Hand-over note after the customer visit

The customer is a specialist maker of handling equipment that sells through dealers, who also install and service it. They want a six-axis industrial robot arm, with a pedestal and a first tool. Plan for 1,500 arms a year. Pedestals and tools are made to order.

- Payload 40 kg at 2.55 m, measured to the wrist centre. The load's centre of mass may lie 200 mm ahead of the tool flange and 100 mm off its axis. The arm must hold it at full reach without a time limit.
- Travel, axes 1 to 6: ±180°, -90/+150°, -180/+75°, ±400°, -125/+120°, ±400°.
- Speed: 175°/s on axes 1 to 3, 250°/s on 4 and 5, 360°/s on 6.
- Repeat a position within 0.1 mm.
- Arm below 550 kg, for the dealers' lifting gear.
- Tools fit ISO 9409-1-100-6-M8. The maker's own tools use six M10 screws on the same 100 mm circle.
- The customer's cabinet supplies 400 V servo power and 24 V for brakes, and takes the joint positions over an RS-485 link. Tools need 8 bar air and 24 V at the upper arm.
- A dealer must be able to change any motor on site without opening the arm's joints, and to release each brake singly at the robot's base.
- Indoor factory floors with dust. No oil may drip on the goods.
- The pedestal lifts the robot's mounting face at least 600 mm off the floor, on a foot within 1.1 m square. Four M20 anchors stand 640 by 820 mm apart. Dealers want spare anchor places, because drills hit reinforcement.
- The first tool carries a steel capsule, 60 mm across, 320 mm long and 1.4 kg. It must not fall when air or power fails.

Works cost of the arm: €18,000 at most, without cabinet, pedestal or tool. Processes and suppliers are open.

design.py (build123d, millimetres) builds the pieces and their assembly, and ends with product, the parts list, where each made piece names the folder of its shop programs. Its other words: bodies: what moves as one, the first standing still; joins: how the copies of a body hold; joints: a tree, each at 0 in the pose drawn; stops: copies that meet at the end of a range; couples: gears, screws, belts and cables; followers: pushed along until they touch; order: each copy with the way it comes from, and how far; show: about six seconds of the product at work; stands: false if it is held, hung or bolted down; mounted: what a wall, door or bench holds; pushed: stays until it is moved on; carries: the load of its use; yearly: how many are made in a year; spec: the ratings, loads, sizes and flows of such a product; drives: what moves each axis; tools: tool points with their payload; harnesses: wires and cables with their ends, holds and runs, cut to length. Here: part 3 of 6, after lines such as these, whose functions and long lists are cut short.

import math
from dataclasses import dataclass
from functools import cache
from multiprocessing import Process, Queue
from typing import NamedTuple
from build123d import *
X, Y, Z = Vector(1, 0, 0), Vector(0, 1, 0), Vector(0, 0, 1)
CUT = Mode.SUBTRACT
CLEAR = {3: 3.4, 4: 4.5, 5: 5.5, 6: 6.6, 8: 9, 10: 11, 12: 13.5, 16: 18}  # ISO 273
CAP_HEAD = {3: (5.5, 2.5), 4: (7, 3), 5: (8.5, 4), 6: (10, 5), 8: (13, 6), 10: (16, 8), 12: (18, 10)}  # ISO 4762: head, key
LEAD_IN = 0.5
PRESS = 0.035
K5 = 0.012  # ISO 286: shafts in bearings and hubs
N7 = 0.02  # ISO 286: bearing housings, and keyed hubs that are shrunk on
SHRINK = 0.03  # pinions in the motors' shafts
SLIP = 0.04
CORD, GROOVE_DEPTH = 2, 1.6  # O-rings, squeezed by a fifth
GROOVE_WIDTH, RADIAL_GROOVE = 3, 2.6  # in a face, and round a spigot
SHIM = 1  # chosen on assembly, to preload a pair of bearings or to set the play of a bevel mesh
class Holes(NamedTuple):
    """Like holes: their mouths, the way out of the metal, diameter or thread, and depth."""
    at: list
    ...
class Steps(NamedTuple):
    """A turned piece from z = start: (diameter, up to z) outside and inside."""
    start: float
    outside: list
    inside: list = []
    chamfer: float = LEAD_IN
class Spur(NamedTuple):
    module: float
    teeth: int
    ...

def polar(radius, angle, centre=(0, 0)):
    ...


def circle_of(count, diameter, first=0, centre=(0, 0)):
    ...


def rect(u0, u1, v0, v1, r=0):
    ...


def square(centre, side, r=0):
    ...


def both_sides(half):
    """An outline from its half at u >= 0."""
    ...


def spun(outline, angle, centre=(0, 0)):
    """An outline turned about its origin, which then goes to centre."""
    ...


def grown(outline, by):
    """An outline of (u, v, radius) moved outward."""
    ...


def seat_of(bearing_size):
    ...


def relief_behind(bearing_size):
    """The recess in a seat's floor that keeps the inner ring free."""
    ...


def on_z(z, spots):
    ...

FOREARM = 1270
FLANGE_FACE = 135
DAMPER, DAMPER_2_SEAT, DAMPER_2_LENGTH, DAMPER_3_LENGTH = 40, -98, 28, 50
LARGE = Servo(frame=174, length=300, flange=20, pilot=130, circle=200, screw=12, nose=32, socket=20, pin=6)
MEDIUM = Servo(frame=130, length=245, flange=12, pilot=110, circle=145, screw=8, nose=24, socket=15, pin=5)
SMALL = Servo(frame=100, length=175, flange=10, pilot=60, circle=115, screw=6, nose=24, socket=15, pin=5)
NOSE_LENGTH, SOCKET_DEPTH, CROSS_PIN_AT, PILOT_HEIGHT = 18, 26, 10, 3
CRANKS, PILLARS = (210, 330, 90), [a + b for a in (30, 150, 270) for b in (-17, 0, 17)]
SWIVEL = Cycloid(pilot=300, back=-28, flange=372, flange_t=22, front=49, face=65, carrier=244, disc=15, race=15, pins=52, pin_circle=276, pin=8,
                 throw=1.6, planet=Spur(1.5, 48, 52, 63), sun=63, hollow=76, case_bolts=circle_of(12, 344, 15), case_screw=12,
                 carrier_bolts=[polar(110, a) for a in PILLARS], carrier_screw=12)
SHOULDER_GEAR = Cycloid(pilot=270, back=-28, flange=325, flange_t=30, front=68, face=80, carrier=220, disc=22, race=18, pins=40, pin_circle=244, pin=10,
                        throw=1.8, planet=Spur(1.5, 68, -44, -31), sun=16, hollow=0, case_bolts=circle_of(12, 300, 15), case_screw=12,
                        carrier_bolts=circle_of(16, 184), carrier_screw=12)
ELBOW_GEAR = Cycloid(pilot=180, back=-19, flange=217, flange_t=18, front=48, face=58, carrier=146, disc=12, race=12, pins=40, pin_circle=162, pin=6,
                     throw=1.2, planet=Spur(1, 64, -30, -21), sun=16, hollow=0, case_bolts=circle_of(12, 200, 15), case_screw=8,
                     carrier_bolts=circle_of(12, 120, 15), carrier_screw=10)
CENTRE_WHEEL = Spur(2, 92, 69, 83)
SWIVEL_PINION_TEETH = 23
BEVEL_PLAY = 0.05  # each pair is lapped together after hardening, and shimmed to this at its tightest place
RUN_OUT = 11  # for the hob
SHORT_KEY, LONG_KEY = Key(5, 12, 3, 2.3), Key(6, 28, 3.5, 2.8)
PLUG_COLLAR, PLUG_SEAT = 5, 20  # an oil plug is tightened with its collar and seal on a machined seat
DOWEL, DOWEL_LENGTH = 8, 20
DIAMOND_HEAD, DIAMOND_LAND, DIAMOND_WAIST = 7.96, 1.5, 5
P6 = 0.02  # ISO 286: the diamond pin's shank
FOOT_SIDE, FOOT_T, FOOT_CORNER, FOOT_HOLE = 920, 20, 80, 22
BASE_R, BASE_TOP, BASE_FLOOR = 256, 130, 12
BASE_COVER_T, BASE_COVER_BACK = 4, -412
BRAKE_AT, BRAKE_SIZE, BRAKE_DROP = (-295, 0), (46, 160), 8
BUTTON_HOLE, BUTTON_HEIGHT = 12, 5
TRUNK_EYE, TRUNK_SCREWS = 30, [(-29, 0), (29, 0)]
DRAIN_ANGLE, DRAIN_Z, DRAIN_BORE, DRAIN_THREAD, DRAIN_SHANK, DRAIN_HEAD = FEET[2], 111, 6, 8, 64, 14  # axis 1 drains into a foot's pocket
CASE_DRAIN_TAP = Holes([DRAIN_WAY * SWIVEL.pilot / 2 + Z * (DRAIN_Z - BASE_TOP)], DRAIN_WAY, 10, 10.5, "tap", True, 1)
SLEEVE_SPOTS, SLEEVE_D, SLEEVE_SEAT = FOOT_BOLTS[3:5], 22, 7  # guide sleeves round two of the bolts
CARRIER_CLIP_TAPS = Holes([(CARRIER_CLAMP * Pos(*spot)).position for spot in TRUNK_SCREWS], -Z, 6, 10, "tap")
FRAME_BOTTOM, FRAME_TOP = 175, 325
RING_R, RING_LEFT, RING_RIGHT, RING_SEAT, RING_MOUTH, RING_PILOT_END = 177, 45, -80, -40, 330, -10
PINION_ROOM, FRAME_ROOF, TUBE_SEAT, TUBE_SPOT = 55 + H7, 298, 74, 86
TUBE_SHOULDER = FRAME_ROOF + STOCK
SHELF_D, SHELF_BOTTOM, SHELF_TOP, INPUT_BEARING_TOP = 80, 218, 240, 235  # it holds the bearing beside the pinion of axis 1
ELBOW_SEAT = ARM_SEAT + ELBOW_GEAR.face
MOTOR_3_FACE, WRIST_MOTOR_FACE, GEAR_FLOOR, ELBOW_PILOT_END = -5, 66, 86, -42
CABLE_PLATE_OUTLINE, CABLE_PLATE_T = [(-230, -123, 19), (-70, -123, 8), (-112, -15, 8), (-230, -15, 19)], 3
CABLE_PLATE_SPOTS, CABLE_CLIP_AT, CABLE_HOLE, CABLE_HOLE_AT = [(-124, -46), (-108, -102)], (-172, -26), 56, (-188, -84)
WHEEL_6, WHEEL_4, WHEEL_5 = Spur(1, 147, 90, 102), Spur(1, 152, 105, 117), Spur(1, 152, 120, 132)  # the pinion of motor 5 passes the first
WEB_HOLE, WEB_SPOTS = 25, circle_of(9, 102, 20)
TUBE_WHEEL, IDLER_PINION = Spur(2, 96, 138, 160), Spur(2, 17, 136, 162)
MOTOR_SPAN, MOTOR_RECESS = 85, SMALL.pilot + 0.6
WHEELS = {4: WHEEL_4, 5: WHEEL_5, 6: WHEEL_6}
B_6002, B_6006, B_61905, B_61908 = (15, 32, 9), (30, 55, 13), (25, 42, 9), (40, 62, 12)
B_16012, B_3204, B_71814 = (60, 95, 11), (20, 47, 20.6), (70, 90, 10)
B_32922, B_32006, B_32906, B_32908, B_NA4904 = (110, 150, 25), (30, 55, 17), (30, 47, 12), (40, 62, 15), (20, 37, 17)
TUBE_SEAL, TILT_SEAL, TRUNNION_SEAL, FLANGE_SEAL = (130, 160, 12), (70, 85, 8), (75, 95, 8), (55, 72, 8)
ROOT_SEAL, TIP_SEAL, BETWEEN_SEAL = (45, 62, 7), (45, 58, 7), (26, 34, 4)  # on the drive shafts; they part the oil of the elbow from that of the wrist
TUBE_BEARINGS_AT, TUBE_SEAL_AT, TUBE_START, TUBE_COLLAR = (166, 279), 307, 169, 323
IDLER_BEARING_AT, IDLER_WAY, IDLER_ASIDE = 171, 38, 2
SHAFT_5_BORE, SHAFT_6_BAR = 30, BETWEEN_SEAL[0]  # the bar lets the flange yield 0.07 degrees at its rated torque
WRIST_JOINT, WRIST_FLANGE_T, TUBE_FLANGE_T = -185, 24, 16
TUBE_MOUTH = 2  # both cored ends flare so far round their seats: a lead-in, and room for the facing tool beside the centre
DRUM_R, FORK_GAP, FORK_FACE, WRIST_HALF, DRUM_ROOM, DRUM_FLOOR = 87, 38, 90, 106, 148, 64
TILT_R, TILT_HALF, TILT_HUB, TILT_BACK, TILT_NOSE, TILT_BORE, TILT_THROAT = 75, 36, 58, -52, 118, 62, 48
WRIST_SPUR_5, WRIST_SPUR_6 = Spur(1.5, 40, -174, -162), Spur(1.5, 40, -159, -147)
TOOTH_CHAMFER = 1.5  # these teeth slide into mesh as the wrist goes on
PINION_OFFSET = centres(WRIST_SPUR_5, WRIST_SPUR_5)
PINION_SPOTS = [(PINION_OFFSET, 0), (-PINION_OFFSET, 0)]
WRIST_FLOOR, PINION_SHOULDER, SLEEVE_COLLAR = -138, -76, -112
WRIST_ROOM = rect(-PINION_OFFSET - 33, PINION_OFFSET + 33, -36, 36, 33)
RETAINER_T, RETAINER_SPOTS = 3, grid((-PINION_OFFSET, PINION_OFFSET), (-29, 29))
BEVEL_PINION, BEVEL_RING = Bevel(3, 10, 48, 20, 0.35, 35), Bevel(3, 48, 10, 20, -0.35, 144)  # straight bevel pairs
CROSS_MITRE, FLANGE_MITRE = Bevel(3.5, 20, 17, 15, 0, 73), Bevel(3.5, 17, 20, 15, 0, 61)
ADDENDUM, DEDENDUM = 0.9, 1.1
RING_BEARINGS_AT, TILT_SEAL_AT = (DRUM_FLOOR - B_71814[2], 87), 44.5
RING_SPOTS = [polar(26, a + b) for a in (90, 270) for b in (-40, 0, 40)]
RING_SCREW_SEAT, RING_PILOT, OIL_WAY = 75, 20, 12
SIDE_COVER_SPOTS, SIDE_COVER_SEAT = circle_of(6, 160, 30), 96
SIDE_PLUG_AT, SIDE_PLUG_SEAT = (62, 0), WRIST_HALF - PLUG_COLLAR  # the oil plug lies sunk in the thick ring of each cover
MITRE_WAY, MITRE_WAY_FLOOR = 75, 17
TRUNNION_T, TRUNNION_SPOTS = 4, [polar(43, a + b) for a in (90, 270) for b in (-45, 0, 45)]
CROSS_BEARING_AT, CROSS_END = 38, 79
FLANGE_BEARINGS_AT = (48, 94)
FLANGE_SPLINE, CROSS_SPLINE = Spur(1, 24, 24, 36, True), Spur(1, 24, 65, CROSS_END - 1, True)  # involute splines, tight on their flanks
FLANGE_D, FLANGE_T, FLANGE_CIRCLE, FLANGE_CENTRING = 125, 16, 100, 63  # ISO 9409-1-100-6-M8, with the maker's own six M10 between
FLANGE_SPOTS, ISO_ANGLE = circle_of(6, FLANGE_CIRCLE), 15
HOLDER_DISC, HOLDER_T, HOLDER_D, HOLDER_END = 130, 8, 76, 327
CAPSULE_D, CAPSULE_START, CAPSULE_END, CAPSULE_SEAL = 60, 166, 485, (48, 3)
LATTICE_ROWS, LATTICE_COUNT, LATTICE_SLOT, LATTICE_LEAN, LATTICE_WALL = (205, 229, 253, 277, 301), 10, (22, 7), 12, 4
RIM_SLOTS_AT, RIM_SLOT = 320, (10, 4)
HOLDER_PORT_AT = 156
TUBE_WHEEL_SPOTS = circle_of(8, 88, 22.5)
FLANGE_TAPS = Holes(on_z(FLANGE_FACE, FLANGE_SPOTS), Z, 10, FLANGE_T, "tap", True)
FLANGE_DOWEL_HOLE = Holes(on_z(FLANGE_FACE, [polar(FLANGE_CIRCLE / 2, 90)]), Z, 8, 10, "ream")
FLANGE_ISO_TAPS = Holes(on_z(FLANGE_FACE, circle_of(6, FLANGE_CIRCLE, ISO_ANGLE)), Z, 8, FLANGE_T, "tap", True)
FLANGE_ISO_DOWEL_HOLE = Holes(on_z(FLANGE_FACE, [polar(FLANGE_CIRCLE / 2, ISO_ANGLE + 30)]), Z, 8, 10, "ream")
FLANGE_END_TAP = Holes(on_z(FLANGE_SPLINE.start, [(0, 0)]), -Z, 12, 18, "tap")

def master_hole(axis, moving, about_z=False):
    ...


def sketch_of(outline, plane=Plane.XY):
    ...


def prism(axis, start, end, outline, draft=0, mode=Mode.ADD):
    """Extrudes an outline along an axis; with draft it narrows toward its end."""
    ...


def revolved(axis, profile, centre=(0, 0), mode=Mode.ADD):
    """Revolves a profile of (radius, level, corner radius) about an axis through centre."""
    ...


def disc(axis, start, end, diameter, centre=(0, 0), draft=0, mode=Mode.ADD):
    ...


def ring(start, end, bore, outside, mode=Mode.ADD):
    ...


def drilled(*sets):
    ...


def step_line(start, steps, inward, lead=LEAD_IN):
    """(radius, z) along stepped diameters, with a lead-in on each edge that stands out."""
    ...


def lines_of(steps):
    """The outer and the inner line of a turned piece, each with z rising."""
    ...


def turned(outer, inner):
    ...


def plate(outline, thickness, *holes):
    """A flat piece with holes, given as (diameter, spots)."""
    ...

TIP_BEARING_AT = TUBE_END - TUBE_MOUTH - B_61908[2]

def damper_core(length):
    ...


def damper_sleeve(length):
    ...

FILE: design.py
def make_shoulder_damper_sleeve():
    return damper_sleeve(DAMPER_2_LENGTH)


def make_elbow_damper_core():
    return damper_core(DAMPER_3_LENGTH)


def make_elbow_damper_sleeve():
    return damper_sleeve(DAMPER_3_LENGTH)


SLEEVE_STEPS = Steps(-SLEEVE_SEAT, [(SLEEVE_D - SLIP, SLEEVE_SEAT - 0.2)], [(17, SLEEVE_SEAT - 0.2)])


@cache
def make_guide_sleeve():
    with BuildPart() as part:
        turned(*lines_of(SLEEVE_STEPS))
    return part.part


CABLE_TUBE_TOP, CABLE_TUBE_BORE = 318, 66
CABLE_TUBE_STEPS = Steps(BASE_TOP + SWIVEL.back, [(SWIVEL.hollow - 0.1, BASE_TOP + CENTRE_WHEEL.end + 0.5), (84, 218), (SWIVEL.hollow + 1, TUBE_SHOULDER),
                                                  (TUBE_SEAT + 2 * PRESS, CABLE_TUBE_TOP)])  # its collar keeps the centre gear down
CABLE_TUBE_LINES = lines_of(CABLE_TUBE_STEPS)[0], [(CABLE_TUBE_BORE / 2 + flare, z) for flare, z in (
    (2, CABLE_TUBE_STEPS.start), (0, CABLE_TUBE_STEPS.start + 5), (0, CABLE_TUBE_TOP - 5), (2, CABLE_TUBE_TOP))]  # flared for the harness
CABLE_TUBE_GROOVE = 112


@cache
def make_cable_tube():
    with BuildPart() as part:
        turned(*CABLE_TUBE_LINES)
        ring(CABLE_TUBE_GROOVE, CABLE_TUBE_GROOVE + RADIAL_GROOVE, SWIVEL.hollow - 2 * GROOVE_DEPTH, SWIVEL.hollow, CUT)
    return part.part


# ================================================================ Gears and shafts
def flank(module, teeth, shift, low, high, thinned):
    """Radius and half angle of a tooth from its root to its tip: a radial foot under the base circle, then the involute in one arc or two."""
    pitch, pressure = module * teeth / 2, math.radians(20)
    base, root, tip = pitch * math.cos(pressure), pitch + (shift - low) * module, pitch + (shift + high) * module
    thick = (math.pi / 2 + 2 * shift * math.tan(pressure) - thinned / module) / teeth + math.tan(pressure) - pressure
    (first, last), steps = (math.sqrt(max(r / base, 1) ** 2 - 1) for r in (root, tip)), 4 if root < base else 2
    rolls = [first + (last - first) * k / steps for k in range(steps + 1)]
    return [(root, math.degrees(thick))] * (root < base) + [(base * math.hypot(1, t), math.degrees(thick - t + math.atan(t))) for t in rolls]


def flank_edges(points):
    foot = 1 - len(points) % 2
    return [Edge.make_line(*points[:2]) for _ in range(foot)] + [Edge.make_three_point_arc(*points[k:k + 3]) for k in range(foot, len(points) - 1, 2)]


def tip_of(gear):
    return gear.module * (gear.teeth + 2)


def relief_of(gear):
    """A diameter just under the roots."""
    return gear.module * (gear.teeth - 2.6)


def toothed(count, side):
    """The outline of a gear, with a tooth on +x."""
    step, edges = 360 / count, []
    for k in range(count):
        up, down = [polar(r, k * step - a) for r, a in side], [polar(r, k * step + a) for r, a in side]
        edges += flank_edges(up) + flank_edges(down)
        edges += [Edge.make_line(up[-1], down[-1]), Edge.make_line(down[0], polar(side[0][0], (k + 1) * step - side[0][1]))]
    return Wire(edges)


def teeth(gear):
    """Adds the toothed rim of a spur gear."""
    extrude(Pos(0, 0, gear.start) * Face(toothed(gear.teeth, flank(gear.module, gear.teeth, 0, 1.25, 1, gear.thinned))), gear.end - gear.start, dir=Z)


def hobbed(gear, run_out=0):
    """Cuts the tooth gaps, and a groove for the hob before (-1) or behind them (1)."""
    gaps = Face(Wire.make_circle(tip_of(gear) / 2 + 1), [toothed(gear.teeth, flank(gear.module, gear.teeth, 0, 1.25, 1.1, gear.thinned))])
    extrude(Pos(0, 0, gear.start) * gaps, gear.end - gear.start, dir=Z, mode=CUT)
    if run_out:
        edge = gear.end if run_out > 0 else gear.start
        ring(edge, edge + run_out * RUN_OUT, relief_of(gear), tip_of(gear) + 1, CUT)


def geared(steps, gear, run_out=0):
    turned(*lines_of(steps))
    hobbed(gear, run_out)


HUB_SPLINE = flank(FLANGE_SPLINE.module, FLANGE_SPLINE.teeth, 0, 0.7, 1.2, SHRINK)
SPLINE_BORE = round(2 * HUB_SPLINE[0][0], 1) + 0.1


def splined(start, end):
    extrude(Pos(0, 0, start) * Face(toothed(FLANGE_SPLINE.teeth, HUB_SPLINE)), end - start, dir=Z, mode=CUT)


def key_outline(key, z):
    return rect(-key.width / 2, key.width / 2, z - key.length / 2, z + key.length / 2, key.width / 2)


def key_seats(keys):
    for key, diameter, z in keys:
        prism(X, diameter / 2 - key.seat, diameter / 2 + 1, key_outline(key, z), mode=CUT)


def keyway(key, diameter, start, end):
    prism(Z, start, end, rect(0, diameter / 2 + key.way, -key.width / 2, key.width / 2), mode=CUT)


def cross_hole(motor, diameter):
    return Holes([Vector(diameter / 2, 0, CROSS_PIN_AT)], X, motor.pin, diameter, "ream", True)


# motor pinions count from the motor's face; the shrink fit carries the torque, and a spring pin across it secures it
MOTOR_PINIONS = {n: Spur(w.module, round(2 * MOTOR_SPAN / w.module) - w.teeth, w.start - 1 - WRIST_MOTOR_FACE, w.end + 1 - WRIST_MOTOR_FACE) for n, w in WHEELS.items()}
PINION_BODY = 19


def pinion_steps(motor, body, gear):
    return Steps(NOSE_LENGTH - SOCKET_DEPTH + 1, [(motor.socket + SHRINK, NOSE_LENGTH), *body, (tip_of(gear), gear.end)])


def motor_pinion(motor, body, gear):
    with BuildPart() as part:
        geared(pinion_steps(motor, body, gear), gear, -(body[-1][0] > relief_of(gear)))
        drilled(cross_hole(motor, motor.socket + 1))
    return part.part


def wrist_pinion(n):
    return SMALL, [(PINION_BODY, MOTOR_PINIONS[n].start)], MOTOR_PINIONS[n]


def make_motor_pinion_4():
    return motor_pinion(*wrist_pinion(4))


def make_motor_pinion_5():
    return motor_pinion(*wrist_pinion(5))


def make_motor_pinion_6():
    return motor_pinion(*wrist_pinion(6))


def web_holes(gear):
    """They lighten the three large wheels of the elbow."""
    return Holes(on_z(gear.end, WEB_SPOTS), Z, WEB_HOLE, gear.end - gear.start, through=True)


def keyed_gear(steps, gear, key=SHORT_KEY, holes=()):
    """Its shrink fit carries the torque, and the key secures it."""
    with BuildPart() as part:
        turned(*lines_of(steps))
        keyway(key, steps.inside[0][0], steps.start, steps.outside[-1][1])
        drilled(*holes)
        hobbed(gear)
    return part.part


def hubbed(gear, bore_d, hub, start, end, chamfer=LEAD_IN):
    return Steps(start, [(hub, gear.start)] * (start < gear.start) + [(tip_of(gear), gear.end)] + [(hub, end)] * (end > gear.end), [(bore_d - N7, end)], chamfer)


SMALL_SEAT, PINION_SEAT, INNER_SEAT, IDLER_SEAT, LARGE_SEAT, PINION_END = B_6002[0], B_3204[0], B_61905[0], 30, B_61908[0], 183
SHAFT_START, SHAFT_5_SHOULDER, SHAFT_5_END = GEAR_FLOOR - B_6002[2], 153, FOREARM + WRIST_SPUR_5.end
ROOT_BEARING_AT = SHAFT_5_SHOULDER - B_61908[2]
HUB_NOSE, HUB_NOSE_WALL = 3, 2  # the wheel of each drive shaft bears with this nose on the inner ring of the rear bearing
WHEEL_6_STEPS = Steps(GEAR_FLOOR, [(INNER_SEAT + 2 * HUB_NOSE_WALL, GEAR_FLOOR + HUB_NOSE), (44, WHEEL_6.start), (tip_of(WHEEL_6), WHEEL_6.end), (44, WHEEL_6.end + 1)],
                      [(INNER_SEAT - N7, WHEEL_6.end + 1)])
WHEEL_4_STEPS = hubbed(WHEEL_4, IDLER_SEAT, 44, WHEEL_4.start - 1, WHEEL_4.end + 1)
WHEEL_5_STEPS = Steps(WHEEL_5.start - 1, [(56, WHEEL_5.start), (tip_of(WHEEL_5), WHEEL_5.end), (56, ROOT_BEARING_AT - HUB_NOSE),
                                          (LARGE_SEAT + 2 * HUB_NOSE_WALL, ROOT_BEARING_AT)], [(LARGE_SEAT - N7, ROOT_BEARING_AT)])
SPUR_5_STEPS = hubbed(WRIST_SPUR_5, LARGE_SEAT, 52, WRIST_JOINT - TUBE_MOUTH, WRIST_SPUR_5.end, TOOTH_CHAMFER)
SPUR_6_STEPS = hubbed(WRIST_SPUR_6, INNER_SEAT, 36, WRIST_SPUR_6.start, WRIST_FLOOR, TOOTH_CHAMFER)
OFFSET_STEPS = hubbed(WRIST_SPUR_5, PINION_SEAT, 33, -PINION_END, WRIST_FLOOR, TOOTH_CHAMFER)


def make_inner_shaft_wheel():
    return keyed_gear(WHEEL_6_STEPS, WHEEL_6, holes=[web_holes(WHEEL_6)])


def make_input_wheel():
    """On the idler shaft of axis 4."""
    return keyed_gear(WHEEL_4_STEPS, WHEEL_4, holes=[web_holes(WHEEL_4)])


def make_outer_shaft_wheel():
    return keyed_gear(WHEEL_5_STEPS, WHEEL_5, holes=[web_holes(WHEEL_5)])


def make_outer_shaft_gear():
    return keyed_gear(SPUR_5_STEPS, WRIST_SPUR_5)


def make_inner_shaft_gear():
    return keyed_gear(SPUR_6_STEPS, WRIST_SPUR_6)


@cache
def make_offset_gear():
    """Turned end for end, it serves axis 6 as well as axis 5."""
    return keyed_gear(OFFSET_STEPS, WRIST_SPUR_5, LONG_KEY)


IDLER_STEPS = Steps(SHAFT_START, [(SMALL_SEAT + K5, GEAR_FLOOR), (20, WHEEL_4.start - 1), (IDLER_SEAT + K5, WHEEL_4.end + 1), (34, IDLER_PINION.start),
                                  (tip_of(IDLER_PINION), IDLER_PINION.end), (20, IDLER_BEARING_AT), (SMALL_SEAT + K5, IDLER_BEARING_AT + B_6002[2])])
IDLER_RUN_OUT = (15, 28)  # for the hob: length and diameter
IDLER_KEYS = [(SHORT_KEY, IDLER_SEAT, (WHEEL_4.start + WHEEL_4.end) / 2)]
SHAFT_5_STEPS = Steps(WHEEL_5_STEPS.start, [(LARGE_SEAT + K5, SHAFT_5_SHOULDER), (TIP_SEAL[0], TIP_BEARING_AT), (LARGE_SEAT + K5, SHAFT_5_END)],
                      [(SHAFT_5_BORE, SHAFT_5_END - BETWEEN_SEAL[2]), (BETWEEN_SEAL[1], SHAFT_5_END)])
SHAFT_5_KEYS = [(SHORT_KEY, LARGE_SEAT, (WHEEL_5.start + WHEEL_5.end) / 2 + 1), (SHORT_KEY, LARGE_SEAT, FOREARM + WRIST_SPUR_5.start)]
SHAFT_6_STEPS = Steps(SHAFT_START, [(INNER_SEAT + K5, WHEEL_6.end + 1), (SHAFT_6_BAR, FOREARM + SPUR_6_STEPS.start), (INNER_SEAT + K5, FOREARM + WRIST_FLOOR + B_61905[2])])
SHAFT_6_KEYS = [(SHORT_KEY, INNER_SEAT, (WHEEL_6.start + WHEEL_6.end) / 2), (SHORT_KEY, INNER_SEAT, FOREARM + WRIST_SPUR_6.start + 10)]
SEAL_RAMP = 2


@cache
def make_idler_shaft():
    with BuildPart() as part:
        geared(IDLER_STEPS, IDLER_PINION)
        ring(IDLER_PINION.start - IDLER_RUN_OUT[0], IDLER_PINION.start, IDLER_RUN_OUT[1], 40, CUT)
        key_seats(IDLER_KEYS)
    return part.part


@cache
def make_outer_drive_shaft():
    with BuildPart() as part:
        turned(*lines_of(SHAFT_5_STEPS))
        key_seats(SHAFT_5_KEYS)
    return part.part


@cache
def make_inner_drive_shaft():
    """Bright bar with ground ends; a ramp leads the seal's lip onto its track."""
    (seat, rear), (bar, front), (_, end) = SHAFT_6_STEPS.outside
    with BuildPart() as part:
        disc(Z, SHAFT_START, end, seat)
        revolved(Z, [(0, rear), (bar / 2, rear), (bar / 2, front - SEAL_RAMP), (seat / 2, front), (0, front)])
        key_seats(SHAFT_6_KEYS)
    return part.part


TUBE_WHEEL_STEPS = Steps(TUBE_WHEEL.start, [(tip_of(TUBE_WHEEL), TUBE_WHEEL.end), (122, TUBE_BEARINGS_AT[0] - SHIM), (B_32922[0] + K5, TUBE_START)],
                         [(seat_of(B_61908), SHAFT_5_SHOULDER), (relief_behind(B_61908), SHAFT_5_SHOULDER + 2), (TIP_SEAL[0] + 4, TUBE_START)])
TUBE_WHEEL_SINKS = Holes(on_z(TUBE_WHEEL.start, TUBE_WHEEL_SPOTS), -Z, 14, 9, "flat")
TUBE_WHEEL_HOLES = Holes(TUBE_WHEEL_SINKS.at, -Z, CLEAR[8], TUBE_START - TUBE_WHEEL.start, through=True)


@cache
def make_forearm_wheel():
    """Its spigot is tight in the forearm's rear bearing, so that its teeth run true."""
    with BuildPart() as part:
        geared(TUBE_WHEEL_STEPS, TUBE_WHEEL)
        drilled(TUBE_WHEEL_SINKS, TUBE_WHEEL_HOLES)
    return part.part


# a needle bearing stands at each pinion's head, and a double-row bearing, which is set by its maker, locates the shaft
SPACER_START, LOCATING_AT = B_NA4904[2] - PINION_SHOULDER, -WRIST_FLOOR - B_3204[2]
SPACER_STEPS = Steps(SPACER_START, [(25, LOCATING_AT - SHIM)], [(PINION_SEAT + 0.2, LOCATING_AT - SHIM)])
BEARING_SLEEVE_STEPS = Steps(SPACER_START, [(B_NA4904[1] - 0.2, -SLEEVE_COLLAR), (B_3204[1] - 0.2, LOCATING_AT)], [(32, LOCATING_AT - 1), (40, LOCATING_AT)])


@cache
def make_bearing_spacer():
    with BuildPart() as part:
        turned(*lines_of(SPACER_STEPS))
    return part.part


@cache
def make_bearing_sleeve():
    with BuildPart() as part:
        turned(*lines_of(BEARING_SLEEVE_STEPS))
    return part.part


RETAINER_OUTLINE = grown(WRIST_ROOM, -0.5)
RETAINER_HOLES = [(CLEAR[5], RETAINER_SPOTS), (B_61905[1] + 2, [(0, 0)]), (40, PINION_SPOTS)]


@cache
def make_bearing_retainer():
    with BuildPart() as part:
        plate(RETAINER_OUTLINE, RETAINER_T, *RETAINER_HOLES)
    return part.part


def heel_plane(gear):
    """Square to the pitch cone at the heel of the tooth on +x: x up the tooth, y round the gear."""
    heel = Vector(gear.teeth, 0, gear.mate) * (gear.module / 2)
    return Plane(heel, x_dir=(gear.mate, 0, -gear.teeth), z_dir=heel)


def gap_side(gear):
    """One side of a tooth gap in the heel plane, from root to tip, after the equivalent spur gear."""
    virtual = gear.teeth * math.hypot(gear.teeth, gear.mate) / gear.mate
    return [polar(r, 180 / virtual - a, (-gear.module * virtual / 2, 0)) for r, a in flank(gear.module, virtual, gear.shift, DEDENDUM, ADDENDUM, BEVEL_PLAY / 2)]


def tip_cone(gear):
    """(radius, z) of the tooth tips at toe and heel."""
    plane = heel_plane(gear)
    heel = plane.from_local_coords(((ADDENDUM + gear.shift) * gear.module, 0))
    return [(heel.X * share, heel.Z * share) for share in (1 - gear.face / plane.origin.length, 1)]


def bevel_head(gear, front, back):
    """(radius, z) from the front face up the tips, over the turned heel and down the back cone."""
    (radius, z), outside, slope = tip_cone(gear)[1], gear.outside / 2, gear.teeth / gear.mate
    return [(radius * front / z, front), (outside, z * outside / radius), (outside, z + (radius - outside) * slope), (radius - (back - z) / slope, back)]


GAP_RUN_OUT = 1.5


def bevel_gaps(gear):
    side, plane = gap_side(gear), heel_plane(gear)
    other, mouth = [(u, -v) for u, v in side], [(side[-1][0] + 2, hand * (side[-1][1] + 0.3)) for hand in (1, -1)]
    edges = [*flank_edges(side), *flank_edges(other), *[Edge.make_line(*ends) for ends in ((side[0], other[0]), (side[-1], mouth[0]), mouth, (mouth[1], other[-1]))]]
    gap, cone = plane.from_local_coords(Wire(edges)), plane.origin.length
    ends = [gap.scale(share, about=(0, 0, 0)) for share in (1 - (gear.face + 3 * GAP_RUN_OUT) / cone, 1 + 3 * GAP_RUN_OUT / cone)]
    with PolarLocations(0, gear.teeth, 180 / gear.teeth):
        add(Solid.make_loft(ends, ruled=True), mode=CUT)


def bevel_pinion_lines():
    head = bevel_head(BEVEL_PINION, 52, 72.5)
    shaft = step_line(head[-1][1], [(2 * head[-1][0], -PINION_SHOULDER), (PINION_SEAT + K5, PINION_END)], False)
    return head + shaft[2:], [(0, head[0][1]), (0, PINION_END)]


BEVEL_PINION_KEYS = [(LONG_KEY, PINION_SEAT, (PINION_END - WRIST_FLOOR) / 2)]


@cache
def make_bevel_pinion():
    with BuildPart() as part:
        turned(*bevel_pinion_lines())
        bevel_gaps(BEVEL_PINION)
        key_seats(BEVEL_PINION_KEYS)
    return part.part


# the ring gears count from their pinion's axis
RING_WEB, RING_BACK, RING_COLLAR = 15, 26, 76
RING_END = RING_BEARINGS_AT[1] + B_71814[2] - PINION_OFFSET
RING_SINKS = Holes(on_z(RING_END, RING_SPOTS), Z, 14, RING_END + PINION_OFFSET - RING_SCREW_SEAT, "flat")
RING_HOLES = Holes(RING_SINKS.at, Z, CLEAR[8], RING_END + PINION_OFFSET - TILT_HALF, through=True)


def ring_gear_lines(start, hub, inside):
    """From steps that count from the wrist's middle."""
    hub, inside = ([(d, y - PINION_OFFSET) for d, y in steps] for steps in (hub, inside))
    toe = tip_cone(BEVEL_RING)[0]
    heel = bevel_head(BEVEL_RING, toe[1], RING_BACK)[1]
    front = step_line(start - PINION_OFFSET, hub + [(RING_COLLAR, toe[1])], False)[:-2]
    back = step_line(heel[1], [(BEVEL_RING.outside, RING_BACK), (RING_COLLAR, RING_BEARINGS_AT[1] - PINION_OFFSET), (B_71814[0] + K5, RING_END)], False)[2:]
    return front + [(RING_COLLAR / 2, toe[1]), toe, heel] + back, step_line(start - PINION_OFFSET, inside, True)


# the wrist is one oil room: the oil passes through the tilt ring gear, and through the open bearing in the trunnion
CROSS_HUB = CROSS_BEARING_AT + B_32906[2] + SHIM
TILT_RING_LINES = ring_gear_lines(TILT_HALF - 4, [(RING_PILOT - SLIP, TILT_HALF), (B_71814[0] + K5, DRUM_FLOOR + SHIM)], [(0, PINION_OFFSET + RING_END)])
RING_OIL_WAY = Holes([Z * RING_END], Z, OIL_WAY, RING_END - TILT_RING_LINES[0][0][1], through=True)
TURN_RING_LINES = ring_gear_lines(CROSS_HUB, [(40, DRUM_FLOOR + 3)], [(B_32906[0], CROSS_SPLINE.start - 1), (SPLINE_BORE, CROSS_END), (40, PINION_OFFSET + RING_END)])


def ring_gear(lines):
    turned(*lines)
    ring(RING_WEB - 8, RING_WEB, RING_COLLAR + 2, 2 * tip_cone(BEVEL_RING)[0][0] + 1, CUT)
    bevel_gaps(BEVEL_RING)


@cache
def make_tilt_ring_gear():
    with BuildPart() as part:
        ring_gear(TILT_RING_LINES)
        drilled(RING_SINKS, RING_HOLES, RING_OIL_WAY)
    return part.part


@cache
def make_turn_ring_gear():
    with BuildPart() as part:
        ring_gear(TURN_RING_LINES)
        splined(0, RING_END)
    return part.part


TRUNNION_STEPS = Steps(TILT_HALF - 3, [(MITRE_WAY - SLIP / 2, TILT_HALF), (B_16012[1] - 1, TILT_HALF + TRUNNION_T), (TRUNNION_SEAL[0], DRUM_FLOOR - B_16012[2]),
                                       (B_16012[0] + K5, DRUM_FLOOR)],
                       [(69, TILT_HALF), (42, CROSS_BEARING_AT), (seat_of(B_32906), CROSS_BEARING_AT + B_32906[2]), (49, DRUM_FLOOR)])
TRUNNION_HOLES = Holes(on_z(TILT_HALF + TRUNNION_T, TRUNNION_SPOTS), Z, CLEAR[4], TRUNNION_T, through=True)


@cache
def make_tilt_trunnion():
    """The left journal of the tilt housing; it carries the cross shaft close behind its mitre gear."""
    with BuildPart() as part:
        turned(*lines_of(TRUNNION_STEPS))
        drilled(TRUNNION_HOLES)
    return part.part


def mitre_lines(gear, front, back, hub, inside):
    return bevel_head(gear, front, back) + [(hub[0][0] / 2, back)] + step_line(back, hub, False)[2:], step_line(front, [(inside, hub[-1][1])], True)


CROSS_MITRE_FRONT, FLANGE_MITRE_FRONT, MITRE_END = 20, FLANGE_SPLINE.start - 0.5, FLANGE_BEARINGS_AT[0] - SHIM
CROSS_MITRE_LINES = mitre_lines(CROSS_MITRE, CROSS_MITRE_FRONT, TILT_HALF - 1, [(35, CROSS_BEARING_AT - SHIM), (B_32906[0] + K5, CROSS_SPLINE.start - RUN_OUT),
                                                                                (tip_of(CROSS_SPLINE), CROSS_SPLINE.end)], 0)
CROSS_MITRE_TAP = Holes(on_z(CROSS_SPLINE.end, [(0, 0)]), Z, 12, 18, "tap")
FLANGE_MITRE_LINES = mitre_lines(FLANGE_MITRE, FLANGE_MITRE_FRONT, 40, [(38, MITRE_END)], SPLINE_BORE)


@cache
def make_cross_mitre_gear():
    with BuildPart() as part:
        turned(*CROSS_MITRE_LINES)
        bevel_gaps(CROSS_MITRE)
        hobbed(CROSS_SPLINE, -1)
        drilled(CROSS_MITRE_TAP)
    return part.part


@cache
def make_flange_mitre_gear():
    with BuildPart() as part:
        turned(*FLANGE_MITRE_LINES)
        bevel_gaps(FLANGE_MITRE)
        splined(FLANGE_MITRE_FRONT, MITRE_END)
    return part.part


FLANGE_STEPS = Steps(FLANGE_SPLINE.start, [(tip_of(FLANGE_SPLINE), MITRE_END), (B_32006[0] + K5, 66), (34, 93), (B_32908[0] + K5, FLANGE_BEARINGS_AT[1] + B_32908[2]),
                                           (47, TILT_NOSE - FLANGE_SEAL[2]), (FLANGE_SEAL[0], FLANGE_FACE - FLANGE_T), (FLANGE_D, FLANGE_FACE)],
                     [(0, FLANGE_FACE - 6), (FLANGE_CENTRING, FLANGE_FACE)])


@cache
def make_tool_flange():
    with BuildPart() as part:
        geared(FLANGE_STEPS, FLANGE_SPLINE, 1)
        drilled(FLANGE_TAPS, FLANGE_DOWEL_HOLE, FLANGE_ISO_TAPS, FLANGE_ISO_DOWEL_HOLE, FLANGE_END_TAP, master_hole(6, True, about_z=True))
    return part.part


SIDE_COVER_FLOOR, SIDE_COVER_EDGE = RING_BEARINGS_AT[1] + B_71814[2] + SHIM, 12
SIDE_COVER_STEPS = Steps(FORK_FACE - 3, [(DRUM_ROOM - SLIP, FORK_FACE), (2 * DRUM_R, WRIST_HALF)], [(seat_of(B_71814), SIDE_COVER_FLOOR), (0, WRIST_HALF)])

SIDE_COVER_LINES = lines_of(SIDE_COVER_STEPS)[0][:-2] + [(DRUM_R, WRIST_HALF, SIDE_COVER_EDGE)], lines_of(SIDE_COVER_STEPS)[1]
SIDE_COVER_SINKS = Holes(on_z(WRIST_HALF, SIDE_COVER_SPOTS), Z, 9.5, WRIST_HALF - SIDE_COVER_SEAT, "flat")
SIDE_COVER_HOLES = Holes(SIDE_COVER_SINKS.at, Z, CLEAR[5], WRIST_HALF - FORK_FACE, through=True)
SIDE_PLUG_SINK = Holes(on_z(WRIST_HALF, [SIDE_PLUG_AT]), Z, PLUG_SEAT, PLUG_COLLAR, "flat")
SIDE_COVER_TAP = Holes(on_z(SIDE_PLUG_SEAT, [SIDE_PLUG_AT]), Z, 12, SIDE_PLUG_SEAT - SIDE_COVER_STEPS.start, "tap", True)


@cache
def make_wrist_cover():
    with BuildPart() as part:
        turned(*SIDE_COVER_LINES)
        drilled(SIDE_COVER_SINKS, SIDE_COVER_HOLES, SIDE_PLUG_SINK, SIDE_COVER_TAP)
    return part.part


# ================================================================ Tool
HOLDER_PORT = Holes([Vector(0, -HOLDER_D / 2 - 1, HOLDER_PORT_AT)], -Y, 6.8, HOLDER_D / 2 + 1, "flat")


@cache
def make_capsule_holder():
    """Made once for its task, so it is printed, and sealed with paint. The vacuum draws the capsule's end onto a face seal.
    The ejector's non-return valve keeps it when air or power fails, and only a puff of air lets go"""
    front, (inside, cord) = FLANGE_FACE + HOLDER_T, CAPSULE_SEAL
    with BuildPart() as part:
        revolved(Z, [(0, FLANGE_FACE - 4), (FLANGE_CENTRING / 2 - 0.3, FLANGE_FACE - 4, 1), (FLANGE_CENTRING / 2 - 0.3, FLANGE_FACE), (HOLDER_DISC / 2, FLANGE_FACE),
                     (HOLDER_DISC / 2, front, 2), (HOLDER_D / 2, front, 1.5), (HOLDER_D / 2, HOLDER_END, 2), (CAPSULE_D / 2 + 0.4, HOLDER_END, 2),
                     (CAPSULE_D / 2 + 0.4, CAPSULE_START), (20, CAPSULE_START), (20, front + 4), (0, front + 4)])
        ring(CAPSULE_START + 18, HOLDER_END - 10, CAPSULE_D, HOLDER_D - 2 * LATTICE_WALL, CUT)
        ring(CAPSULE_START - 0.8 * cord, CAPSULE_START, inside + 0.4, inside + 2.8 * cord, CUT)
        disc(Y, -25, HOLDER_PORT.at[0].Y, 16, (0, HOLDER_PORT_AT))
        slots = [Plane((*polar(HOLDER_D / 2 + 1, a), z), x_dir=Z, z_dir=(*polar(1, a), 0))
                 for row, z in enumerate(LATTICE_ROWS) for a in ((k + row / 2) * 360 / LATTICE_COUNT for k in range(LATTICE_COUNT))]
        with BuildSketch(*slots):
            SlotOverall(*LATTICE_SLOT, rotation=LATTICE_LEAN)
        extrude(amount=-12, mode=CUT)
        with BuildSketch(*[slot.shift_origin(slot.origin + Z * (RIM_SLOTS_AT - LATTICE_ROWS[1])) for slot in slots[LATTICE_COUNT:2 * LATTICE_COUNT]]):
            SlotOverall(*RIM_SLOT, rotation=90)
        extrude(amount=-12, mode=CUT)
        drilled(Holes(on_z(front, FLANGE_SPOTS), Z, CLEAR[10], HOLDER_T, through=True), HOLDER_PORT)
    return part.part


# ================================================================ Bought: servomotors (face at z = 0, shaft toward +z, sockets toward +x, on the small one toward -z)
def motor_section(motor):
    half, notch = motor.frame / 2, motor.circle / 8 ** 0.5 - CAP_HEAD[motor.screw][0] / 2 - 2
    corner = [(half, notch - 6, 3), (half - 6, notch, 3), (notch, notch, 6), (notch, half - 6, 3), (notch - 6, half, 3)]
    return [p for angle in (0, 90, 180, 270) for p in spun(corner, angle)]


def motor_bearings(motor):
    """Where the front and the rear bearing begin, and their size."""
    return (-0.08 * motor.length, -0.7 * motor.length), (motor.nose, 2 * motor.nose, 0.05 * motor.length)


def motor_sockets(motor):
    """Mouth, way out and diameter of the sockets for power, brake and resolver: each cable has a plug and a gland of its own"""
    across = (-24, 5, 28)
    if motor is SMALL:
        return [(Vector(0, y, -motor.length - 4), -Z, d) for y, d in zip(across, (20, 10, 14))]
    return [(Vector(motor.frame / 2 + 14, y, -0.6 * motor.length), X, d) for y, d in zip(across, (24, 10, 14))]


@cache
def make_motor_housing(motor):
    back, half = -0.72 * motor.length, motor.frame / 2
    with BuildPart() as part:
        prism(Z, 0, back, motor_section(motor))
        for angle in (0, 90, 180, 270):
            for y in (-0.2 * motor.frame, 0.2 * motor.frame):
                prism(Z, -0.17 * motor.length, back + 4, spun(rect(half - 4, half + 4, y - half / 9, y + half / 9, 2), angle), mode=CUT)
        prism(Z, 0, -motor.flange, square((0, 0), motor.frame, motor.frame / 12))
        disc(Z, 0, PILOT_HEIGHT, motor.pilot - SLIP)
        for mouth, out, d in motor_sockets(motor) * (motor is not SMALL):
            disc(X, half - 5, mouth.X, d, (mouth.Y, mouth.Z))
        disc(Z, -0.09 * motor.length, -0.64 * motor.length, 0.84 * motor.frame, mode=CUT)
        disc(Z, PILOT_HEIGHT, back, motor.nose + 0.4, mode=CUT)
        starts, size = motor_bearings(motor)
        for z in starts:
            disc(Z, z, z + size[2], size[1], mode=CUT)
        ring(-GROOVE_DEPTH, 0, motor.pilot + 3.4, motor.pilot + 8.6, CUT)
        with Locations(*circle_of(4, motor.circle, 45)):
            Hole(CLEAR[motor.screw] / 2)
    return part.part


@cache
def make_motor_cap(motor):
    with BuildPart() as part:
        prism(Z, -0.72 * motor.length, -motor.length, motor_section(motor))
        chamfer(part.faces().sort_by(Axis.Z)[0].edges(), 2)
        disc(Z, -0.72 * motor.length, 6 - motor.length, 0.84 * motor.frame, mode=CUT)
        for mouth, out, d in motor_sockets(motor) * (motor is SMALL):
            disc(Z, -motor.length, mouth.Z, d, (mouth.X, mouth.Y))
        for spot in circle_of(4, 0.88 * motor.frame):
            disc(Z, -motor.length, -motor.length - 2, 7, spot)
    return part.part


@cache
def make_motor_stator(motor):
    with BuildPart() as part:
        ring(-0.56 * motor.length, -0.17 * motor.length, 0.5 * motor.frame + 1.6, 0.84 * motor.frame - 0.1)
        revolved(Z, rect(0.28 * motor.frame, 0.38 * motor.frame, -0.63 * motor.length, -0.1 * motor.length, 4))
    return part.part


@cache
def make_motor_rotor(motor):
    with BuildPart() as part:
        turned(*lines_of(Steps(-0.93 * motor.length, [(motor.nose - SLIP, -0.56 * motor.length), (0.5 * motor.frame, -0.17 * motor.length),
                                                      (motor.nose - SLIP, NOSE_LENGTH)], [(0, NOSE_LENGTH - SOCKET_DEPTH), (motor.socket, NOSE_LENGTH)])))
        drilled(cross_hole(motor, motor.nose))
    return part.part


@cache
def make_motor_bearing(motor):
    inside, outside, width = motor_bearings(motor)[1]
    with BuildPart() as part:
        ring(0, width, inside, outside - SLIP)
    return part.part


@cache
def make_motor_brake(motor):
    with BuildPart() as part:
        ring(-0.85 * motor.length, -0.72 * motor.length, motor.nose + 0.4, 0.72 * motor.frame)
        ring(-0.77 * motor.length, -0.75 * motor.length, 0.6 * motor.frame, motor.frame, CUT)
    return part.part


@cache
def make_motor_resolver(motor):
    with BuildPart() as part:
        ring(-0.93 * motor.length, -0.85 * motor.length, motor.nose + 0.4, 0.45 * motor.frame)
    return part.part


# ================================================================ Bought: cycloidal reducers
def crank_spots(gear):
    return [polar(gear.planet.module * (gear.planet.teeth + gear.sun) / 2, a) for a in CRANKS]


def disc_room(gear):
    """The z between which the two discs run."""
    middle = (gear.back + gear.front) / 2
    return middle - gear.disc - 1.5, middle + gear.disc + 1.5


def pillars(gear):
    return [polar(round(0.4 * gear.pin_circle), a) for a in PILLARS], round(0.08 * gear.pin_circle)


def crank_sizes(gear):
    """Journal and eccentric, each over its needle rollers."""
    return round(0.13 * gear.pin_circle), round(0.17 * gear.pin_circle)


PILOT_GROOVE = -8


def pilot_groove(gear, seat):
    middle = seat + PILOT_GROOVE
    ring(middle - RADIAL_GROOVE / 2, middle + RADIAL_GROOVE / 2, gear.pilot - 2 * GROOVE_DEPTH, gear.pilot, CUT)


@cache
def make_reducer_case(gear):
    low, high = disc_room(gear)
    with BuildPart() as part:
        turned(*lines_of(Steps(gear.back, [(gear.pilot - SLIP, 0), (gear.flange, gear.flange_t), (gear.pilot - 4, gear.front)], [(gear.pin_circle, gear.front)])))
        with Locations(*on_z((low + high) / 2, circle_of(gear.pins, gear.pin_circle))):
            Cylinder(gear.pin / 2, high - low)
        pilot_groove(gear, 0)
        if gear.hollow:
            for spot in circle_of(len(gear.case_bolts), gear.flange + 44):  # scallops between the screws
                disc(Z, 0, gear.flange_t, 70, spot, mode=CUT)
            sump = CASE_DRAIN_TAP.at[0].Z  # a gutter on top of the lower seal
            ring(sump - DRAIN_BORE / 2, sump + DRAIN_BORE / 2, gear.carrier, gear.pin_circle + 4, CUT)
            drilled(CASE_DRAIN_TAP)
        with Locations(*gear.case_bolts):
            Hole(CLEAR[gear.case_screw] / 2)
    return part.part


def carrier_holes(gear):
    if gear.hollow:
        return Holes(on_z(gear.face, gear.carrier_bolts), Z, CLEAR[gear.carrier_screw], gear.face - gear.back, through=True)
    return Holes(on_z(gear.face, gear.carrier_bolts), Z, gear.carrier_screw, 21, "tap")


@cache
def make_reducer_carrier(gear):
    (low, high), (spots, pillar) = disc_room(gear), pillars(gear)
    with BuildPart() as part:
        disc(Z, gear.back, low, gear.carrier - SLIP)
        with Locations(*on_z((low + high) / 2, spots)):
            Cylinder(pillar / 2, high - low)
        turned(*lines_of(Steps(high, [(gear.carrier - SLIP, gear.front + 1), (gear.pilot - SLIP, gear.face)] if gear.hollow else [(gear.carrier - SLIP, gear.face)])))
        for spot in crank_spots(gear):
            disc(Z, gear.back + 4 * bool(gear.hollow), gear.face - 12, crank_sizes(gear)[0] + 0.1, spot, mode=CUT)
            if gear.hollow:
                disc(Z, gear.planet.start - 1, gear.face, tip_of(gear.planet) + 3, spot, mode=CUT)
        if gear.hollow:
            disc(Z, gear.back, gear.face, gear.hollow, mode=CUT)
            disc(Z, high + 6, gear.face, gear.hollow + 12.1, mode=CUT)
            disc(Z, gear.planet.start - 1, gear.face, gear.planet.module * (gear.sun + 4), mode=CUT)
            pilot_groove(gear, gear.face)
            drilled(CARRIER_CLIP_TAPS)
        drilled(carrier_holes(gear))
    return part.part


@cache
def make_cycloid_disc(gear):
    points = []
    for k in range(12 * (gear.pins - 1)):
        angle = 30 * k / (gear.pins - 1)
        pin, throw = Vector(polar(gear.pin_circle / 2, angle)), Vector(polar(gear.throw, gear.pins * angle))
        points.append(pin - throw - (pin - throw * gear.pins).normalized() * (gear.pin / 2 + 0.1))
    spots, pillar = pillars(gear)
    with BuildPart() as part:
        with BuildSketch():
            add(Face(Wire([Edge.make_three_point_arc(*(points[(k + n) % len(points)] for n in range(3))) for k in range(0, len(points), 2)])))
            Circle(max(gear.hollow / 2 + 3, 0.08 * gear.pin_circle), mode=CUT)
            with Locations(*spots):
                Circle(pillar / 2 + gear.throw + 0.3, mode=CUT)
            with Locations(*crank_spots(gear)):
                Circle(crank_sizes(gear)[1] / 2 + 0.05, mode=CUT)
        extrude(amount=gear.disc / 2, both=True)
    return part.part


@cache
def make_crankshaft(gear):
    (low, high), (journal, eccentric) = disc_room(gear), crank_sizes(gear)
    with BuildPart() as part:
        teeth(gear.planet)
        disc(Z, min(gear.planet.end, gear.back + 4.2), gear.face - 12.2, journal)
        disc(Z, low + 0.2, (low + high) / 2 - 0.3, eccentric, (gear.throw, 0))
        disc(Z, (low + high) / 2 + 0.3, high - 0.2, eccentric, (-gear.throw, 0))
    return part.part


@cache
def make_main_bearing(gear):
    """Oil passes between its balls"""
    with BuildPart() as part:
        ring(0, gear.race, gear.carrier + 0.1, gear.pin_circle - 0.1)
        with PolarLocations((gear.carrier + gear.pin_circle) / 4, 24):
            Hole((gear.pin_circle - gear.carrier) / 10)
    return part.part


@cache
def make_centre_gear():
    with BuildPart() as part:
        teeth(CENTRE_WHEEL)
        disc(Z, disc_room(SWIVEL)[1] + 6.2, CENTRE_WHEEL.start, SWIVEL.hollow + 12)
        teeth(SWIVEL.planet._replace(teeth=SWIVEL.sun))
        Hole(SWIVEL.hollow / 2 + 1, 100)
    return part.part


def input_gear_teeth(gear, motor_face):
    return Spur(gear.planet.module, gear.sun, gear.planet.start - motor_face - 1, gear.planet.end - motor_face + 1)


INPUT_GEARS = {1: Spur(CENTRE_WHEEL.module, SWIVEL_PINION_TEETH, FRAME_TOP - BASE_TOP - CENTRE_WHEEL.end - 1, FRAME_TOP - BASE_TOP - CENTRE_WHEEL.start + 1),
               2: input_gear_teeth(SHOULDER_GEAR, RING_SEAT - RING_LEFT), 3: input_gear_teeth(ELBOW_GEAR, ELBOW_SEAT - MOTOR_3_FACE)}
# the suns of axes 2 and 3 are centred by their three planets; the pinion of axis 1 meshes on one side, and runs in a bearing beside its teeth
INPUT_BEARING_AT = FRAME_TOP - INPUT_BEARING_TOP
INPUT_BODIES = {1: [(24, INPUT_BEARING_AT - 1), (B_6006[0] + K5, INPUT_BEARING_AT + B_6006[2]), (36, INPUT_GEARS[1].start)],
                2: [(LARGE.socket, INPUT_GEARS[2].start)], 3: [(MEDIUM.socket, INPUT_GEARS[3].start)]}


@cache
def make_input_gear(axis):
    return motor_pinion(LARGE if axis == 2 else MEDIUM, INPUT_BODIES[axis], INPUT_GEARS[axis])


# ================================================================ Bought: standard parts
def hexagon(flats):
    return circle_of(6, flats / math.cos(math.pi / 6))


@cache
def make_cap_screw(d, length):
    head, key = CAP_HEAD[d]
    with BuildPart() as part:
        revolved(Z, [(0, -length), (d / 2 - 0.6, -length), (d / 2, 0.6 - length), (d / 2, 0), (head / 2, 0), (head / 2, 0.9 * d), (head / 2 - 0.1 * d, d), (0, d)])
        prism(Z, 0.45 * d, d, hexagon(key), mode=CUT)
    return part.part


@cache
def make_foot_bolt():
    with BuildPart() as part:
        prism(Z, 0, 10, hexagon(24))
        revolved(Z, [(0, 0), (14, 0), (14, 8.5), (12, 10), (0, 10)], mode=Mode.INTERSECT)
        disc(Z, 0, -65, 16)
    return part.part


@cache
def make_anchor():
    """What stands above the slab: stud, washer and nut."""
    with BuildPart() as part:
        turned(*lines_of(Steps(-FOOT_T, [(20, 0), (37, 3), (20, 30)])))
        prism(Z, 3, 19, hexagon(30))
    return part.part


@cache
def make_washer(inside, outside, thickness):
    with BuildPart() as part:
        ring(0, thickness, inside, outside)
    return part.part


@cache
def make_dowel(d, length):
    with BuildPart() as part:
        turned(*lines_of(Steps(0, [(d, length)])))
    return part.part


@cache
def make_diamond_pin():
    """Its head bears on two lands, along y; along x its hole may stray by 0.1 either way."""
    with BuildPart() as head:
        prism(Z, 0, DOWEL_LENGTH / 2, square((0, 0), 2 * DOWEL))
        prism(Z, DOWEL_LENGTH / 2, DOWEL_LENGTH, both_sides([(DIAMOND_LAND / 2, -DOWEL / 2), (DIAMOND_WAIST / 2, 0), (DIAMOND_LAND / 2, DOWEL / 2)]))
    with BuildPart() as part:
        turned(*lines_of(Steps(0, [(DOWEL + P6, DOWEL_LENGTH / 2), (DIAMOND_HEAD, DOWEL_LENGTH)])))
        add(head.part, mode=Mode.INTERSECT)
    return part.part


@cache
def make_spring_pin(motor):
    """Free it is 0.25 over its hole; its coils are drawn as one wall"""
    with BuildPart() as part:
        turned(step_line(0, [(motor.pin + 2 * PRESS, motor.nose)], False), [(0.22 * motor.pin, z) for z in (0, motor.nose)])
    return part.part


@cache
def make_key(key):
    with BuildPart() as part:
        prism(X, 0, key.width, key_outline(key, 0))
    return part.part


ROLLER_BEARINGS = B_32922, B_32006, B_32906, B_32908, B_NA4904


def rolling_circle(size):
    """Pitch diameter and radius of the balls or rollers."""
    return (size[0] + size[1]) / 2, 0.14 * (size[1] - size[0])


def rows_of(size):
    return [size[2] * share for share in ((0.27, 0.73) if size == B_3204 else (0.5,))]


def bearing_ring(size, inside, outside):
    (pitch, radius), width = rolling_circle(size), size[2]
    with BuildPart() as part:
        turned(*lines_of(Steps(0, [(outside, width)], [(inside, width)])))
        if size in ROLLER_BEARINGS:
            ring(0.15 * width, 0.85 * width, pitch - 2 * radius, pitch + 2 * radius, CUT)  # tapered races
        else:
            with Locations(*[Z * z for z in rows_of(size)]):
                Torus(pitch / 2, radius, mode=CUT)
    return part.part


@cache
def make_inner_ring(size):
    pitch, radius = rolling_circle(size)
    return bearing_ring(size, size[0], pitch - 1.3 * radius)


@cache
def make_outer_ring(size):
    pitch, radius = rolling_circle(size)
    return bearing_ring(size, pitch + 1.3 * radius, size[1])


@cache
def make_cage(size):
    """With its balls or rollers."""
    (pitch, radius), rows = rolling_circle(size), rows_of(size)
    with BuildPart() as part:
        ring(rows[0] - radius / 3, rows[-1] + radius / 3, pitch - 0.8 * radius, pitch + 0.8 * radius)
        with Locations(*[p for z in rows for p in on_z(z, circle_of(min(round(pitch / radius * 0.9), 20), pitch))]):
            if size in ROLLER_BEARINGS:
                Cylinder(radius - 0.02, 0.7 * size[2] - SLIP)
            else:
                Sphere(radius - 0.02)
    return part.part


@cache
def make_shaft_seal(size):
    """Its open side, at z = 0, faces the oil."""
    inside, outside, width = size[0] / 2, size[1] / 2, size[2]
    wall = min(2, (outside - inside) / 3)
    with BuildPart() as part:
        revolved(Z, [(outside, 0), (outside, width), (inside + 0.3 * wall, width), (inside - 0.1 * wall, wall), (inside + 0.3 * wall, wall / 2),
                     (inside + 1.1 * wall, wall / 2), (inside + 1.1 * wall, width - wall), (outside - wall, width - wall), (outside - wall, 0)])
    return part.part


@cache
def make_sealing_cap():
    with BuildPart() as part:
        turned(*lines_of(Steps(0, [(TILT_BORE, 8)], [(0, 2), (TILT_BORE - 5, 8)])))
    return part.part


@cache
def make_o_ring(inside, cord):
    with BuildPart() as part:
        Torus((inside + cord) / 2, cord / 2)
    return part.part


def make_spigot_o_ring(bore_d):
    """As it lies, stretched, between its groove and the bore."""
    return make_o_ring(bore_d - GROOVE_DEPTH - CORD, CORD)


@cache
def make_laid_o_ring(*groove):
    """As it lies in a groove that isn't round."""
    path = sketch_of(groove).face().outer_wire()
    with BuildPart() as part:
        with BuildSketch(Plane(path @ 0, z_dir=path % 0)):
            Circle(CORD / 2)
        sweep(path=path)
    return part.part


@cache
def make_oil_plug():
    with BuildPart() as part:
        turned(*lines_of(Steps(-9, [(12, 0), (17, PLUG_COLLAR)])))
        prism(Z, PLUG_COLLAR, 0, hexagon(6), mode=CUT)
    return part.part


@cache
def make_drain_pipe():
    end = DRAIN_SHANK + DRAIN_HEAD
    with BuildPart() as part:
        turned(*lines_of(Steps(-DRAIN_THREAD, [(CASE_DRAIN_TAP.d, DRAIN_SHANK + 1)])))
        prism(Z, DRAIN_SHANK, end, hexagon(19))
        disc(Z, end, end - 10, 12, mode=CUT)
        Hole(DRAIN_BORE / 2)
    return part.part


@cache
def make_relief_valve():
    with BuildPart() as part:
        turned(*lines_of(Steps(-9, [(12, 0), (11, 12), (16, 20)], [(4, 11), (0, 20)])))
        prism(Z, 0, 7, hexagon(17))
    return part.part


@cache
def make_lock_nut():
    with BuildPart() as part:
        prism(Z, 0, 5.2, hexagon(10))
        disc(Z, 5.2, 7, 9.4, draft=21)
        Hole(3)
    return part.part


@cache
def make_grommet():
    edge = CABLE_HOLE / 2
    with BuildPart() as part:
        revolved(Z, rect(edge - 3, edge + 3, -2, CABLE_PLATE_T + 2, 1.5))
        ring(0, CABLE_PLATE_T, CABLE_HOLE, 2 * CABLE_HOLE, CUT)
    return part.part


@cache
def make_button_cap():
    edge, top, stem = BUTTON_HOLE / 2, BASE_COVER_T, BUTTON_HEIGHT - BRAKE_DROP + 0.4
    with BuildPart() as part:
        revolved(Z, [(0, stem), (2, stem), (2, top), (edge - 1.5, top), (edge - 1.5, -1.5), (edge - 0.3, -1.5), (edge + 0.5, 0), (edge, 0), (edge, top),
                     (edge + 1.5, top), (edge + 1.5, top + 1.2, 1), (0, top + 1.2)])
    return part.part


def clip_eye(bundle):
    """From the screw's foot to the middle of the bundle, which runs along y."""
    return Vector(bundle / 2 + 11, 0, bundle / 2 + 5)


CLIP_FOOT = 4


@cache
def make_cable_clamp(bundle):
    eye = clip_eye(bundle)
    with BuildPart() as part:
        prism(Z, 0, CLIP_FOOT, rect(-8, eye.X - 8, -8, 8, 3))
        prism(Y, -8, 8, rect(eye.X - 14, eye.X - 8, 1, eye.Z))
        disc(Y, -8, 8, bundle + 6, (eye.X, eye.Z))
        disc(Y, -8, 8, 5, (eye.X + bundle / 2 + 3, eye.Z))  # hinge and latch of its upper half
        disc(Y, -5, 5, 5, polar(bundle / 2 + 3, 140, (eye.X, eye.Z)))
        disc(Y, -8, 8, bundle, (eye.X, eye.Z), mode=CUT)
        Hole(CLEAR[6] / 2)
    return part.part


@cache
def make_trunk_clamp(bundle):
    """Its two screws keep it from turning; the bundle runs along y."""
    with BuildPart() as part:
        plate(rect(-37, 37, -11, 11, 8), CLIP_FOOT, (CLEAR[6], TRUNK_SCREWS))
        prism(Y, -10, 10, rect(-13, 13, 1, TRUNK_EYE - bundle / 2 + 1))
        disc(Y, -11, 11, bundle + 2, (0, TRUNK_EYE), mode=CUT)
        revolved(Y, rect(bundle / 2, bundle / 2 + 4, -11, 11, 1.5), (0, TRUNK_EYE))
        for side in (1, -1):  # hinge and latch of its upper half
            disc(Y, -7, 7, 4, (side * (bundle / 2 + 3.5), TRUNK_EYE))
    return part.part


GLAND_DEPTH = 16


@cache
def make_cable_gland(bundle):
    """The tube squeezes it by a tenth. Its split insert has a hole for each cable and the hose"""
    with BuildPart() as part:
        turned(*lines_of(Steps(-GLAND_DEPTH, [(CABLE_TUBE_BORE + 4, 0), (TUBE_SEAT - 1, 4)], [(bundle, 4)])))
    return part.part


GUIDE_CLAMP_HEIGHT = 44
